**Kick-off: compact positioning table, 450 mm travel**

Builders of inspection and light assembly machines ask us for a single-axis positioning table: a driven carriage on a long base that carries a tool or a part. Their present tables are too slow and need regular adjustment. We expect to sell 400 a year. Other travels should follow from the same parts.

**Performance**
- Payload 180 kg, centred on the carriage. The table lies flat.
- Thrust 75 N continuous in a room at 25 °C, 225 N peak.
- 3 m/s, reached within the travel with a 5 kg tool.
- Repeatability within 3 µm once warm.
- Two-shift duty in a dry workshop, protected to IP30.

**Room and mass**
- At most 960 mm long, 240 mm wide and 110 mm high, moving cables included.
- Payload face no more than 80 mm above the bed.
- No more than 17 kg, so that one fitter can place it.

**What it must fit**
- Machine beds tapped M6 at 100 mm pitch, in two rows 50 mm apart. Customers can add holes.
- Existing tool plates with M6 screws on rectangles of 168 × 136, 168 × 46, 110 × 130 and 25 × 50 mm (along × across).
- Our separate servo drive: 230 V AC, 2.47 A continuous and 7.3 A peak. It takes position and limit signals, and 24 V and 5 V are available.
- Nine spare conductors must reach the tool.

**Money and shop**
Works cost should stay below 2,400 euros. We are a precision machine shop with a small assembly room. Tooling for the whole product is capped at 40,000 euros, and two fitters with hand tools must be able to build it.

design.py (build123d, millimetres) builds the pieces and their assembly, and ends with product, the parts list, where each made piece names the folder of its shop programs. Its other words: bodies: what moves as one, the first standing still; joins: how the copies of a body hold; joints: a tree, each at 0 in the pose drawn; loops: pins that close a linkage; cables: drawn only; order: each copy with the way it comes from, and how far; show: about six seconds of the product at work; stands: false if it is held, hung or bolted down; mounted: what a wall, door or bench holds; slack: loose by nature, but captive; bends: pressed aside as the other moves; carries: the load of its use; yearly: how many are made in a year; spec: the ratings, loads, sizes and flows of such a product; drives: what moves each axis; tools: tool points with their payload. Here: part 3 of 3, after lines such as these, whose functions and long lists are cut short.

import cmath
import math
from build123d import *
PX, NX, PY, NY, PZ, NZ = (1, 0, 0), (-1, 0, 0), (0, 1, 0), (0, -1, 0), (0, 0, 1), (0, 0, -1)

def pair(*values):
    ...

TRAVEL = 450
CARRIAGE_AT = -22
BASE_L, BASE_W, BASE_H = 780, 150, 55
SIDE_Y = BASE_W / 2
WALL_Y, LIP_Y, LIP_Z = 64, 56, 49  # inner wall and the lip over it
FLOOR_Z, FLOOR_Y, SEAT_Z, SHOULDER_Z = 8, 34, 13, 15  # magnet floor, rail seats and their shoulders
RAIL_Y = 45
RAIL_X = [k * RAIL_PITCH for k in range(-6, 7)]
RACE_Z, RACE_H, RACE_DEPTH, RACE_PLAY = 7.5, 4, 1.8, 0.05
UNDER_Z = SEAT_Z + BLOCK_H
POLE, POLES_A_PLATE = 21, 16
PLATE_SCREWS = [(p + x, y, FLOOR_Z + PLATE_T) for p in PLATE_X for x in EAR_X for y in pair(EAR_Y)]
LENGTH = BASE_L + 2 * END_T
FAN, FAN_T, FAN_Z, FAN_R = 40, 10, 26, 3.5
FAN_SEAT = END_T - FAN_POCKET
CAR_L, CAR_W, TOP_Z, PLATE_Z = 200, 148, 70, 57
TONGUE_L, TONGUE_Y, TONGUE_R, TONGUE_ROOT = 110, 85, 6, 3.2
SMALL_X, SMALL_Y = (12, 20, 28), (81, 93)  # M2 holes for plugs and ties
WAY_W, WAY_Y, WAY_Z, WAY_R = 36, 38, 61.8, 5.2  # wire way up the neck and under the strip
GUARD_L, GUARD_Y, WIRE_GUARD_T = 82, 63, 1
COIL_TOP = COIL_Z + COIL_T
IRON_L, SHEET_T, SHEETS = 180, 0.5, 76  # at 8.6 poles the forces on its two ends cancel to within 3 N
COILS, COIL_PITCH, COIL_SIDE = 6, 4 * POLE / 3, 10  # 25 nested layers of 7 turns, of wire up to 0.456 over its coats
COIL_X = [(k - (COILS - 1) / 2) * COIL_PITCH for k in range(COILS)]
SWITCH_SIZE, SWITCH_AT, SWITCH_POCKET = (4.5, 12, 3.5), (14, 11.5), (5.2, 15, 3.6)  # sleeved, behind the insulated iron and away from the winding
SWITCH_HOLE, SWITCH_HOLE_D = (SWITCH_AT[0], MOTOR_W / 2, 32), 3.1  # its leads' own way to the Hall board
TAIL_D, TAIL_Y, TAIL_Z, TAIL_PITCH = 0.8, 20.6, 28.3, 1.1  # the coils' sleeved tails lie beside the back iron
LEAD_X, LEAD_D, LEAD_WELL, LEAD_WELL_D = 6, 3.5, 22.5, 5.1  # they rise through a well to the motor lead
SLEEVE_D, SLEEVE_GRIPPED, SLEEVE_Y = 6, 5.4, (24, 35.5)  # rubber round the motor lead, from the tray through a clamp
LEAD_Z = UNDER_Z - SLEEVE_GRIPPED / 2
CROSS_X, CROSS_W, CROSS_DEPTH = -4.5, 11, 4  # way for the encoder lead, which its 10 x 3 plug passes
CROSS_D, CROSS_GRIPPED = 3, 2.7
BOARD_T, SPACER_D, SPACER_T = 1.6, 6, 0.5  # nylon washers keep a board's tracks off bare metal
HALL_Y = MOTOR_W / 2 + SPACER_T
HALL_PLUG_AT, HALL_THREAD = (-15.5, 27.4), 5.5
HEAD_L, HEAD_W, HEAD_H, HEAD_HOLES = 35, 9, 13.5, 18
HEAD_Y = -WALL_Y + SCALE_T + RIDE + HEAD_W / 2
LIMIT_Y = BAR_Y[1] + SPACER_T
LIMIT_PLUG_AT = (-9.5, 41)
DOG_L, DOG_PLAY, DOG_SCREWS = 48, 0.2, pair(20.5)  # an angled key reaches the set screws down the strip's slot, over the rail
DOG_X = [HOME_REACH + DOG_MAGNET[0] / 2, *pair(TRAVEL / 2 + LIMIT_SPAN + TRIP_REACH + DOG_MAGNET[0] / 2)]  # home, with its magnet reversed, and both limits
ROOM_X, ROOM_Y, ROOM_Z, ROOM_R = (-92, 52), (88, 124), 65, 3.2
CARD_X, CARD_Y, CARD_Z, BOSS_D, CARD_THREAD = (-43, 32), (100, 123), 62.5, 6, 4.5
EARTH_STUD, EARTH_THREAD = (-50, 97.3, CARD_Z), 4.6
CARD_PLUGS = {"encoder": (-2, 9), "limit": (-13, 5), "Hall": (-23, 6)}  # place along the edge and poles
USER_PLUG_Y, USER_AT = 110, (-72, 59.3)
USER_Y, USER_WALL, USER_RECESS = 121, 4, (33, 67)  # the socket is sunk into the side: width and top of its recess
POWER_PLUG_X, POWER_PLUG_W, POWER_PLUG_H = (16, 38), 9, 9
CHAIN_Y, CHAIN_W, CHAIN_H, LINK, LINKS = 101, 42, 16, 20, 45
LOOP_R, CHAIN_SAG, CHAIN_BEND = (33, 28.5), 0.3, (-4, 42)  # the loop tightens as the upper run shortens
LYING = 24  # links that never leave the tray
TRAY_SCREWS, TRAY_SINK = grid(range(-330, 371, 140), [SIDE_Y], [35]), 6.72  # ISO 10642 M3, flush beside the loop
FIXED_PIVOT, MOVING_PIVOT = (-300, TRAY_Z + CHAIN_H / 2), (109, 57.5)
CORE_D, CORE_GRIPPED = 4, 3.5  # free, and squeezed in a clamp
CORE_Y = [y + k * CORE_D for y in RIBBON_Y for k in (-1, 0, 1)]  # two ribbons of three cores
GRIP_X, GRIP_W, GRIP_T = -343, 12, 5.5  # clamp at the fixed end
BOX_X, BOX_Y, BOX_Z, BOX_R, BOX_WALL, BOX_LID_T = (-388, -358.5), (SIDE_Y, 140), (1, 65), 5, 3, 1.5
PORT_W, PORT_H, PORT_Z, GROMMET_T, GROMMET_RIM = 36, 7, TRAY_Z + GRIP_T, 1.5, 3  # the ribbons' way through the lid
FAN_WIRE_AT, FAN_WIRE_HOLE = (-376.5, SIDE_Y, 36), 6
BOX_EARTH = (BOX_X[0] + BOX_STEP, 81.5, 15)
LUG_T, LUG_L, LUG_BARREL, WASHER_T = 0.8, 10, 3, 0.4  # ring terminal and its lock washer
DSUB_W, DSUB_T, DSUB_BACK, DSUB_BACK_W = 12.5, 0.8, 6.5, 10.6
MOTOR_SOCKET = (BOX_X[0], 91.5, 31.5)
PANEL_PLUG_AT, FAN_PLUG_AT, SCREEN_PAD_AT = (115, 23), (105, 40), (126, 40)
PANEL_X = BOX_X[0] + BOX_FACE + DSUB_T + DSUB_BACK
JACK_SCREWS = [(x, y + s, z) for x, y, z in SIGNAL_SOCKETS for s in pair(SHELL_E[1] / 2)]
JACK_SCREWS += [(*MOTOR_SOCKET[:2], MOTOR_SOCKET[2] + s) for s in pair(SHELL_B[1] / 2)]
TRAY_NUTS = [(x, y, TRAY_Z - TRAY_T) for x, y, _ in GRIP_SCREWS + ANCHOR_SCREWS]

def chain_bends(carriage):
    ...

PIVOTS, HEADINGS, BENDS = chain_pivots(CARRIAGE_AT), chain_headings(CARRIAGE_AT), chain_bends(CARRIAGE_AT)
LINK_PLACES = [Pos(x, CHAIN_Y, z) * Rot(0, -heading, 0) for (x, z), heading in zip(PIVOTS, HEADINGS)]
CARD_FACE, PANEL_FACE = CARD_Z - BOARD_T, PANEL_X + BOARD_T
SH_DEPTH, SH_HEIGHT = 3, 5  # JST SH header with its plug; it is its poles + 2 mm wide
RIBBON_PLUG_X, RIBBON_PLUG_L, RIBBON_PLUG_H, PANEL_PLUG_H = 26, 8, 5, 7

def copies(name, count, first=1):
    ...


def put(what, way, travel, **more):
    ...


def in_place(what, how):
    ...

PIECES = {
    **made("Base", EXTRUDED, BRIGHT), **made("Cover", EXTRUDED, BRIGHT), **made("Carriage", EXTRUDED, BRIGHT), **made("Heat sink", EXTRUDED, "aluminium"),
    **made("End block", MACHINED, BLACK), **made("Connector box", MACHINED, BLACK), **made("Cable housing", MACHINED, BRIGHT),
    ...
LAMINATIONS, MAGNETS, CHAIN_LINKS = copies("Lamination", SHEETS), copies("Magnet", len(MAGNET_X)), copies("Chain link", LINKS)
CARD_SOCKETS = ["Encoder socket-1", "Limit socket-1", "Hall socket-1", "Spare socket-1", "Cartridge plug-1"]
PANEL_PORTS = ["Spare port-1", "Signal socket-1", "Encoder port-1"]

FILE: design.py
RIDING = {
    "Carriage": 1, "Guide block": 4, "Block screw": 16, "Hole plug": 16, "Warning sign": 2, "Wear pad": 4, "Way liner": 2, "Felt wiper": 4,
    "Cap": 2, "Cap dowel": 4, "Cap spring": 4, "Shoulder screw": 4,
    "Motor tray": 1, "Lamination": SHEETS, "Insulation film": 1, "Coil": COILS, "Thermal switch": 1, "Switch sleeve": 1, "Well sleeve": 1, "Potting": 1,
    "Iron pin": 4, "Coil frame": 1, "Lead sleeve": 1, "Lead clamp": 2, "Lead clamp screw": 2, "Heat sink": 1, "Motor dowel": 2, "Motor screw": 4,
    "Hall board": 1, "Hall plug": 1, "Hall screw": 2, "Board spacer": 4, "Head bracket": 1, "Read head": 1, "Head screw": 2, "Bracket screw": 2,
    "Limit bar": 1, "Bar screw": 2, "Limit board": 1, "Limit plug": 1, "Limit screw": 2, "Wire guard": 1, "Cable housing": 1, "Housing screw": 4,
    "Cartridge board": 1, "Board screw": 2, "Power plug": 1, "Plug screw": 2, "Earth lug": 1, "Lock washer": 1, "Earth screw": 1,
    "User socket": 1, "User jack screw": 2,
    "Housing lid": 1, "Lid screw": 4, "Saddle plate": 1, "Saddle screw": 6, "Chain hanger": 1, "Hanger screw": 2}

JOINS = [
    *[[magnet, f"Magnet plate-{k // POLES_A_PLATE + 1}", "glue"] for k, magnet in enumerate(MAGNETS)],
    ["Scale-1", "Base-1", "glue"], ["Index mark-1", "Base-1", "glue"], ["Ribbon grommet-1", "Box lid-1", "glue"],
    *[[f"Trip magnet-{k}", f"Trip dog-{k}", "glue"] for k in (1, 2, 3)],
    *[[tape, "Base-1" if k < 2 else "Cover-1", "glue"] for k, tape in enumerate(copies("Magnetic tape", 4))],
    *[[pin, f"End block-{k // 2 + 1}", "press"] for k, pin in enumerate(copies("Strip pin", 4))],
    *[[piece, "Carriage-1", "press"] for piece in copies("Hole plug", 16) + copies("Cap dowel", 4) + copies("Motor dowel", 2)],
    *[[piece, "Carriage-1", "glue"] for piece in copies("Wear pad", 4) + copies("Warning sign", 2)],
    *[[felt, f"Cap-{k // 2 + 1}", "press"] for k, felt in enumerate(copies("Felt wiper", 4))],
    *[[sheet, next_sheet, "glue"] for sheet, next_sheet in zip(LAMINATIONS, LAMINATIONS[1:])],
    *[[piece, "Motor tray-1", "glue"] for piece in LAMINATIONS + ["Thermal switch-1", "Switch sleeve-1", "Well sleeve-1", "Lead sleeve-1", "Heat sink-1"]],
    *[[pin, "Motor tray-1", "press"] for pin in copies("Iron pin", 4)],
    ["Potting-1", "Motor tray-1", "glue"],  # the resin is cast in the tray
    *[[piece, "Potting-1", "glue"] for piece in copies("Coil", COILS) + ["Insulation film-1", "Coil frame-1"]],
    ["Hall plug-1", "Hall board-1", "solder"], ["Limit plug-1", "Limit board-1", "solder"],
    *[[socket, "Cartridge board-1", "solder"] for socket in CARD_SOCKETS],
    *[[socket, "Panel board-1", "solder"] for socket in PANEL_PORTS + ["Panel plug-1", "Fan plug-1"]],
    *[[nut, "Chain tray-1", "press"] for nut in copies("Clinch nut", len(TRAY_NUTS))],
    *[[plug, "Connector box-1", "press"] for plug in copies("Box plug", 2) + ["Wire bush-1"]],
]

ORDER = [
    put("Base-1", PZ, 10),
    put(copies("Rail", 2), PZ, 60), put(copies("Rail screw", 2 * len(RAIL_X)), PZ, 60),

    *[step for k in (0, 1) for step in (
        {"group": f"track {k + 1}", "steps": [put(f"Magnet plate-{k + 1}", PZ, 10), put(MAGNETS[k * POLES_A_PLATE:][:POLES_A_PLATE], PZ, 20)]},
        put(f"@track {k + 1}", PZ, 60))],
    put(copies("Plate screw", len(PLATE_SCREWS)), PZ, 60),
    put(["Scale-1", "Index mark-1"], PY, 10, path=[(0, 9, 0), (0, 0, 50)]),
    *[step for k, way in ((1, PX), (2, NX), (3, PX)) for step in (
        {"group": f"dog {k}", "steps": [put(f"Trip dog-{k}", NY, 10), put([f"Trip magnet-{k}", *copies("Set screw", 2, 2 * k - 1)], NY, 10)]},
        put(f"@dog {k}", way, BASE_L / 2 - abs(DOG_X[k - 1]) + DOG_L))],
    {"group": "back iron", "steps": [*[put(sheet, NY, 5) for sheet in LAMINATIONS], put("Insulation film-1", NZ, 10)]},
    {"group": "coil unit", "steps": [
        put("Motor tray-1", NZ, 10), put("Switch sleeve-1", PY, 10), put("Well sleeve-1", NZ, 15), put("Thermal switch-1", NZ, 15), put("@back iron", NZ, 20),
        put(copies("Iron pin", 2), NY, 25), put(copies("Iron pin", 2, 3), PY, 25),
        put("Coil frame-1", NZ, 15), put(copies("Coil", COILS), NZ, 15), put("Lead sleeve-1", PZ, 10), in_place("Potting-1", "poured"),
        put("Heat sink-1", PZ, 20), put(copies("Board spacer", 2), PY, 10), put("Hall board-1", PY, 10), put("Hall plug-1", PY, 10),
        put(copies("Hall screw", 2), PY, 15)]},
    {"group": "limit sensor", "steps": [
        put("Limit board-1", PY, 10), put("Limit plug-1", NY, 10), put(copies("Board spacer", 2, 3), NY, 10), put("Limit bar-1", NY, 10),
        put(copies("Limit screw", 2), PY, 15)]},
    {"group": "carriage", "steps": [
        put("Carriage-1", PZ, 10), put(copies("Motor dowel", 2), NZ, 15),
        *[put([copy for name in ("Wear pad", "Cap dowel") for copy in copies(name, 2, first)], way, 45) for first, way in ((1, NX), (3, PX))],
        put("@coil unit", NZ, 40), put(copies("Motor screw", 4), NZ, 30),
        put("Head bracket-1", NZ, 30), put(copies("Bracket screw", 2), NZ, 30), put("Read head-1", NZ, 30), put(copies("Head screw", 2), NZ, 30),
        put("Lead clamp-1", NZ, 30), put("Lead clamp-2", NZ, 7, path=[(0, 0, -7), (0, 3, 0), (0, 0, -25)]),  # once the encoder's plug is pushed through
        put(copies("Lead clamp screw", 2), NZ, 30),
        put("@limit sensor", NZ, 40), put(copies("Bar screw", 2), NZ, 30),
        put(copies("Guide block", 4), NZ, 30), put(copies("Block screw", 16), PZ, 45)]},
    put("@carriage", NX, BASE_L / 2 + CAR_L / 2),  # off dummy rails; the block screws are tightened once it runs, the outer ones in turn under the lips' notches
    put(copies("Magnetic tape", 2), PX, BASE_L + 10),  # drawn in under the carriage on their backing, and stuck down over the notches
    put(copies("Hole plug", 16), PZ, 10), put(copies("Way liner", 2), PX, CAR_L + 5),
    put("Warning sign-1", PZ, 10), put("Warning sign-2", NY, 10),
    {"group": "fan end", "steps": [
        put("End block-1", NX, 10), put(copies("Strip pin", 2), PZ, 15), put(copies("Bumper post", 2), PX, 20), put(copies("Bumper", 2), PX, 20),
        put("Fan-1", NX, 20), put("Fan guard-1", NX, 20), put(copies("Fan screw", 4), NX, 25)]},
    put("@fan end", NX, 80), put(copies("End screw", 4), NX, 30),
    {"group": "far end", "steps": [
        put("End block-2", PX, 10), put(copies("Strip pin", 2, 3), PZ, 15), put(copies("Bumper post", 2, 3), NX, 20), put(copies("Bumper", 2, 3), NX, 20),
        put("Fan guard-2", PX, 20), put(copies("Guard screw", 4), PX, 25)]},
    put("@far end", PX, 80), put(copies("End screw", 4, 5), PX, 30),
    {"group": "cover", "steps": [put("Cover-1", PZ, 10), put(copies("Magnetic tape", 2, 3), PZ, 10)]},
    put("@cover", PX, LENGTH + 10),
    in_place("Seal strip-1", "threaded"), in_place("Seal strip-2", "threaded"),
    put(copies("Strip clamp", 4), PZ, 10), put(copies("Clamp screw", 8), PZ, 20),
    *[step for k, way in ((0, NX), (1, PX)) for step in (
        {"group": f"cap {k + 1}", "steps": [put(f"Cap-{k + 1}", PZ, 10), put(copies("Felt wiper", 2, 1 + 2 * k), NZ, 10)]},
        put(f"@cap {k + 1}", way, 22, path=[tuple(22 * v for v in way), (0, 0, 30)]),
        put(copies("Cap spring", 2, 1 + 2 * k), way, 35), put(copies("Shoulder screw", 2, 1 + 2 * k), way, 55))],
    {"group": "cartridge board", "steps": [put("Cartridge board-1", NZ, 10), put(CARD_SOCKETS, NZ, 10)]},
    {"group": "housing", "steps": [
        put("Cable housing-1", PZ, 10), put("@cartridge board", NZ, 20), put(copies("Board screw", 2), NZ, 20),
        put("Power plug-1", NZ, 20), put(copies("Plug screw", 2), NZ, 25),
        put("Lock washer-1", NZ, 20), put("Earth lug-1", NZ, 20), put("Earth screw-1", NZ, 20),
        put("User socket-1", PY, 15), put(copies("User jack screw", 2), PY, 15),
        put("Chain hanger-1", NZ, 20), put(copies("Hanger screw", 2), NZ, 25), put("Saddle plate-1", NZ, 15), put(copies("Saddle screw", 6), NZ, 25)]},
    put("Wire guard-1", PY, 35), put("@housing", PY, 30), put(copies("Housing screw", 4), NZ, 20),
    put("Housing lid-1", NZ, 10), put(copies("Lid screw", 4), NZ, 15),  # once the carriage's leads are plugged in
    {"group": "box", "steps": [
        put("Connector box-1", PY, 10), put("Lock washer-2", PX, 35), put("Earth lug-2", PX, 35), put("Earth screw-2", PX, 35),
        put("Wire bush-1", PY, 20, path=[(0, 20, 0), (30, 0, 0)])]},
    put("@box", PY, 20), put(copies("Box screw", 2), PY, 75), put(copies("Box plug", 2), PY, 10),
    {"group": "panel board", "steps": [put("Panel board-1", PX, 10), put(["Panel plug-1", "Fan plug-1"], PX, 10), put(PANEL_PORTS, NX, 10)]},
    put("@panel board", PX, 40), put("Motor socket-1", PX, 40), put(copies("Jack screw", len(JACK_SCREWS)), NX, 15),
    {"group": "box lid", "steps": [put("Box lid-1", PX, 10), put("Ribbon grommet-1", PX, 10)]},
    put("@box lid", PY, 70), put(copies("Box lid screw", 4), PX, 15),
    {"group": "tray", "steps": [put("Chain tray-1", PY, 10), put(copies("Clinch nut", len(TRAY_NUTS)), NZ, 5)]},
    put("@tray", PY, 70), put(copies("Tray screw", len(TRAY_SCREWS)), PY, 15),
    put("Chain anchor-1", PZ, 20), put(copies("Anchor screw", 2), PZ, 20),
    *[in_place(link, "opened") for link in CHAIN_LINKS],
    put("Clamp bar-1", PZ, 20), put("Clamp bar-2", PZ, 20), put(copies("Grip screw", 3), PZ, 25),
]


def link_body(k):
    return f"link {k + 1}" if k >= LYING else "base"


def on_base(*stations):
    return [["base", point, way] for point, way in stations]


def on_carriage(*stations):
    return [["carriage", (x + CARRIAGE_AT, y, z), way] for (x, y, z), way in stations]


def ribbon_core(y, start, end):
    """One core of the flat cable, from the connector box through both clamps and every link into the housing."""
    places = [(place * Pos(LINK / 2, y - CHAIN_Y, 0)).position for place in LINK_PLACES]
    return {"d": CORE_D, "finish": "#e6e6e2 plastic", "through": [
        *on_base((start, PX), ((BOX_X[1], y, PORT_Z), PX), ((GRIP_X + GRIP_W / 2, y, PORT_Z), PX), ((FIXED_PIVOT[0] - 15, y, PORT_Z + 9), PX)),
        *[[link_body(k), tuple(p), (math.cos(math.radians(h)), 0, math.sin(math.radians(h)))] for k, (p, h) in enumerate(zip(places, HEADINGS))],
        *on_carriage(((CAR_L / 2, y, MOVING_PIVOT[1]), NX), ((ROOM_X[1], y, MOVING_PIVOT[1]), NX), (end, NX))]}


WAY_MID = (PLATE_Z + WIRE_GUARD_T + WAY_Z) / 2
RISER_Y, SOCKET_Z = 46, CARD_FACE - SH_DEPTH / 2


def up_the_neck(x, d, y=RISER_Y, drift=0):
    """Up the wire way, and out under the strip."""
    r = 3.05 * d
    return ((x, y, WAY_MID - r), PZ), ((x, y + r, WAY_MID), PY), ((x + drift, TONGUE_Y - 4, WAY_MID), PY)


def to_socket(name, dx=0):
    return (CARD_PLUGS[name][0] + dx, CARD_Y[0] + 0.5, SOCKET_Z), PY


def wire(d, colour, through):
    return {"d": d, "finish": f"{colour} plastic", "through": through}


def coil_tail(x, y, way):
    """Up from a coil's end turn, and off along the motor."""
    return ((x, y, COIL_TOP), PZ), ((x + way * (TAIL_Z - COIL_TOP), y, TAIL_Z), (way, 0, 0))


def reversed_way(stations):
    return [(point, tuple(-v for v in way)) for point, way in reversed(stations)]


def coil_link(first, second, lane, colour):
    y = -TAIL_Y - lane * TAIL_PITCH
    return wire(TAIL_D, colour, on_carriage(*coil_tail(COIL_X[first] + 1, y, 1), *reversed_way(coil_tail(COIL_X[second] - 1, y, -1))))


def limit_core(colour, dx):
    x, z = LIMIT_PLUG_AT[0] + dx, LIMIT_PLUG_AT[1]
    return wire(0.8, colour, on_carriage(((x, LIMIT_Y - SH_HEIGHT, z), NY), ((x, RISER_Y, z + 7.5), PZ), *up_the_neck(x, 2), to_socket("limit", dx)))


def fan_lead(colour, dz):
    """Across the base behind the bumper posts, and through the bush to the panel board."""
    x, _, z = FAN_WIRE_AT
    stations = [((-BASE_L / 2 - FAN_SEAT, 12, FAN_Z + 1), PX), ((-BASE_L / 2, 12, FAN_Z + 2), PX), ((x, 24, 30), PY), ((x, 36, 30), PY),
                ((x, WALL_Y - 2, z), PY), ((x, SIDE_Y + BOX_WALL + 2, z), PY),
                ((PANEL_FACE + SH_DEPTH / 2, FAN_PLUG_AT[0] - SH_HEIGHT / 2, FAN_PLUG_AT[1]), PY)]
    return wire(0.8, colour, on_base(*[((*point[:2], point[2] + dz), way) for point, way in stations]))


def motor_lead():
    """From the well, in its sleeve through the clamp, and up the neck to the power plug."""
    r = RISER_Y - SLEEVE_Y[1]
    return wire(LEAD_D, "orange", on_carriage(
        ((LEAD_X, TAIL_Y, LEAD_Z), PY), ((LEAD_X, SLEEVE_Y[1], LEAD_Z), PY), ((LEAD_X, RISER_Y, LEAD_Z + r), PZ),
        *up_the_neck(LEAD_X, LEAD_D, drift=-1), ((POWER_PLUG_X[0], SMALL_Y[1], POWER_Z), PX)))


def encoder_lead():
    """From the read head up into the first clamp, across the motor's back, through the second clamp and up the neck."""
    start, end, r = complex(-50, 29.8), complex(-SLEEVE_Y[1], CROSS_Z), 3.05 * CROSS_D
    middle, slope = (start + end) / 2, (end - start) ** 2
    return wire(CROSS_D, "black", on_carriage(
        ((CROSS_X, HEAD_Y + HEAD_W / 2, start.imag), PY), ((CROSS_X, start.real, start.imag), PY),
        ((CROSS_X, middle.real, middle.imag), (0, slope.real / abs(slope), slope.imag / abs(slope))), ((CROSS_X, end.real, CROSS_Z), PY),
        ((CROSS_X, WAY_Y, CROSS_Z), PY), ((CROSS_X, WAY_Y + r, CROSS_Z + r), PZ), *up_the_neck(CROSS_X, CROSS_D, WAY_Y + r), to_socket("encoder")))


def screen_lead():
    """From the panel board, over the plugs, to the box's earth screw."""
    (y, z), x, lug_x = SCREEN_PAD_AT, PANEL_FACE + 6, BOX_EARTH[0] + BARREL_Z
    return wire(1, EARTH, on_base(((PANEL_FACE, y, z), PX), ((x, y - 6, z), NY), ((x, BOX_EARTH[1] + 4, z), NY), ((x, BOX_EARTH[1], z - 4), NZ),
                                  ((lug_x + 4, BOX_EARTH[1], EARTH_Z + 1.5), NX), ((lug_x, BOX_EARTH[1], BOX_EARTH[2] + LUG_L), NZ)))


PHASES, EARTH = ("brown", "black", "grey"), "green and yellow"
CROSS_Z, RIBBON_END = UNDER_Z - CROSS_D / 2, (RIBBON_PLUG_X + RIBBON_PLUG_L / 2, CARD_FACE - RIBBON_PLUG_H / 2)
POWER_Z = ROOM_Z - POWER_PLUG_H / 2 - 1
BARREL_Z, EARTH_Z = WASHER_T + LUG_BARREL / 2, BOX_EARTH[2] + LUG_L + 5
# Supplies, all from the separate servo drive through the connector box:
#   motor: three phases from the drive's 230 V AC bridge, 2.47 A continuous and 7.3 A peak, with protective earth:
#     motor socket, cores 1 and 2 (4 x 0.75 mm2), power plug, motor lead, two coils a phase in series, in star.
#     The earth comes in on the socket's shell and two of its small contacts, and has a screw of its own in the connector box and in the
#     cable housing; their bare joint faces carry it on to base and carriage. The drive is fused, and the host's stop button cuts it.
#   5 V, 30 mA for the three Hall latches; their outputs and the thermal switch go to the drive's commutation and inhibit inputs:
#     motor socket, core 3, cartridge board, Hall lead, Hall board.
#     The switch lies sleeved behind the insulated iron and its leads have a hole of their own; the drive's current limit catches short overloads.
#   5 V, 150 mA for the read head; A, B and index go back as RS-422: encoder port (DE-15), panel board, core 4, cartridge board, encoder lead.
#   24 V, 125 mA for the fan and the limit and home switches: signal socket (DE-9 male), panel board, fan lead; core 5, cartridge board,
#     limit lead, limit board. The limit outputs conduct while the way is clear, so a broken core or a lost supply stops the drive too.
#   Nine spare conductors for the payload: spare port (DE-9 female), panel board, core 6, cartridge board, user lead, user socket.
# Each core has a braided screen. Those of cores 1 and 2 end on the power plug's earth pole and the motor socket's shell. Those of the others and
# of the encoder lead meet on the cartridge board, and end on the motor socket's shell (core 3) or, by the panel board, on the box's earth screw.
CABLES = [
    *[ribbon_core(y, (PANEL_X, y, PORT_Z), (POWER_PLUG_X[1], SMALL_Y[1] + (k - 0.5) * CORE_D, POWER_Z)) for k, y in enumerate(CORE_Y[:2])],
    ribbon_core(CORE_Y[2], (PANEL_X, CORE_Y[2], PORT_Z), (RIBBON_END[0], CARD_Y[0] + CORE_D, RIBBON_END[1])),
    *[ribbon_core(y, (PANEL_FACE + PANEL_PLUG_H, y, PORT_Z + 1.3), (RIBBON_END[0], y + 3, RIBBON_END[1])) for y in CORE_Y[3:]],
    motor_lead(), encoder_lead(), screen_lead(),
    wire(2, "grey", on_carriage(((HALL_PLUG_AT[0], HALL_Y + BOARD_T + SH_HEIGHT, HALL_PLUG_AT[1]), PY),
                                ((HALL_PLUG_AT[0], RISER_Y, HALL_PLUG_AT[1] + 12), PZ),
                                *up_the_neck(HALL_PLUG_AT[0], 2), ((HALL_PLUG_AT[0], TONGUE_Y, WAY_MID), PY), to_socket("Hall"))),
    *[limit_core(colour, k - 2) for k, colour in enumerate(("red", "black", "blue", "orange", "white"))],
    *[wire(0.7, "white", on_carriage(*[((SWITCH_AT[0] + dx, y, SWITCH_HOLE[2]), PY) for y in (SWITCH_AT[1] + SWITCH_SIZE[1] / 2, HALL_Y)]))
      for dx in pair(0.6)],
    *[wire(TAIL_D, colour, on_carriage(((LEAD_X, y, LEAD_Z - LEAD_D / 2), NZ), ((LEAD_X, y, TAIL_Z + 2.5), NZ), ((LEAD_X - 2.5, y, TAIL_Z), NX),
                                       *reversed_way(coil_tail(COIL_X[k], y, 1))))
      for k, colour in enumerate(PHASES) for y in [LEAD_WELL + (k - 1) * TAIL_PITCH]],
    *[coil_link(k, k + 3, k, colour) for k, colour in enumerate(PHASES)],
    *[coil_link(k, k + 1, 3, "blue") for k in (3, 4)],
    wire(1.5, EARTH, on_carriage(((POWER_PLUG_X[0], SMALL_Y[1] + 3, CARD_Z + 0.3), NX), ((EARTH_STUD[0] + LUG_L, EARTH_STUD[1], CARD_Z - BARREL_Z), NX))),
    wire(1.5, EARTH, on_base(((BOX_EARTH[0] + BARREL_Z, BOX_EARTH[1], BOX_EARTH[2] + LUG_L), PZ), ((PANEL_X + 5, BOX_EARTH[1], EARTH_Z), PX),
                             ((PANEL_X + 10, (BOX_EARTH[1] + MOTOR_SOCKET[1]) / 2, EARTH_Z), PY),
                             ((PANEL_X + 5, MOTOR_SOCKET[1], EARTH_Z), NX), ((PANEL_X, MOTOR_SOCKET[1], EARTH_Z), NX))),
    wire(3, "grey", on_carriage(((CARD_X[0] + 0.5, USER_PLUG_Y, SOCKET_Z), NX), ((USER_AT[0] + 10, USER_Y - DSUB_BACK - 10, SOCKET_Z), NX),
                                ((USER_AT[0], USER_Y - DSUB_BACK, USER_AT[1]), PY))),
    fan_lead("red", 0.5), fan_lead("black", -0.5),
]


def stroke(start, end, seconds, step=4):
    count = round(abs(end - start) / step)
    times = [seconds * math.acos(1 - 2 * k / count) / math.pi for k in range(count + 1)]
    for k in range(1, count + 1):
        x = start + (end - start) * k / count
        bends = {f"chain {n + 1}": round(bend - BENDS[n], 3) for n, bend in enumerate(chain_bends(x)) if n >= LYING}
        yield {"move": {"X": round(x - CARRIAGE_AT, 3), **bends}, "seconds": round(times[k] - times[k - 1], 3), "steady": True}


product = {
    "name": "Linear motor table 150 x 808, 450 mm travel",
    "yearly": 400,
    "pieces": PIECES,
    "stands": False, "mounted": ["Base-1"],  # bolted to its machine with M6 screws; it also lies steady on a bench
    "bodies": {"base": ["Base-1"], "carriage": [copy for name, count in RIDING.items() for copy in copies(name, count)] + CARD_SOCKETS,
               **{link_body(k): [CHAIN_LINKS[k]] for k in range(LYING, LINKS)}},
    "joins": JOINS,
    "joints": [
        {"name": "X", "type": "slide", "on": "base", "moves": "carriage", "at": (CARRIAGE_AT, -RAIL_Y, SEAT_Z + RACE_Z), "axis": PX,
         "range": [x - CARRIAGE_AT for x in pair(TRAVEL / 2)]},
        *[{"name": f"chain {k + 1}", "type": "hinge", "on": link_body(k - 1), "moves": link_body(k), "at": (PIVOTS[k][0], CHAIN_Y, PIVOTS[k][1]), "axis": NY,
           "range": [round(limit - BENDS[k], 2) for limit in CHAIN_BEND], "limp" if k > LYING else "slack": True}
          for k in range(LYING, LINKS)]],
    "loops": [{"between": [link_body(LINKS - 1), "carriage"], "at": (PIVOTS[-1][0], CHAIN_Y, PIVOTS[-1][1]), "axis": PY}],
    "drives": [{"joint": "X", "by": ["Magnet-15", "Coil-3"], "rated": 75, "peak": 225, "speed": 3000, "brake": False}],
    "tools": [{"on": "Carriage-1", "at": (CARRIAGE_AT, 0, TOP_Z), "payload_kg": 180}],
    "carries": [{"on": ["Carriage-1"], "newtons": 1766}],
    "bends": [[strip, piece] for strip in copies("Seal strip", 2)
              for piece in ["Carriage-1", *copies("Cap", 2), *copies("Wear pad", 4), *copies("Way liner", 2), *copies("Felt wiper", 4)]],
    "cables": CABLES,
    "order": ORDER,
    "show": [*stroke(CARRIAGE_AT, TRAVEL / 2, 1.7), *stroke(TRAVEL / 2, -TRAVEL / 2, 2.7), *stroke(-TRAVEL / 2, CARRIAGE_AT, 1.6)],
    "spec": {"grams": 15200, "size": [LENGTH, 215, None], "volts": 230, "ip": 30, "mates": [["Carriage-1", "M6"], ["Base-1", "M6"]]},
}
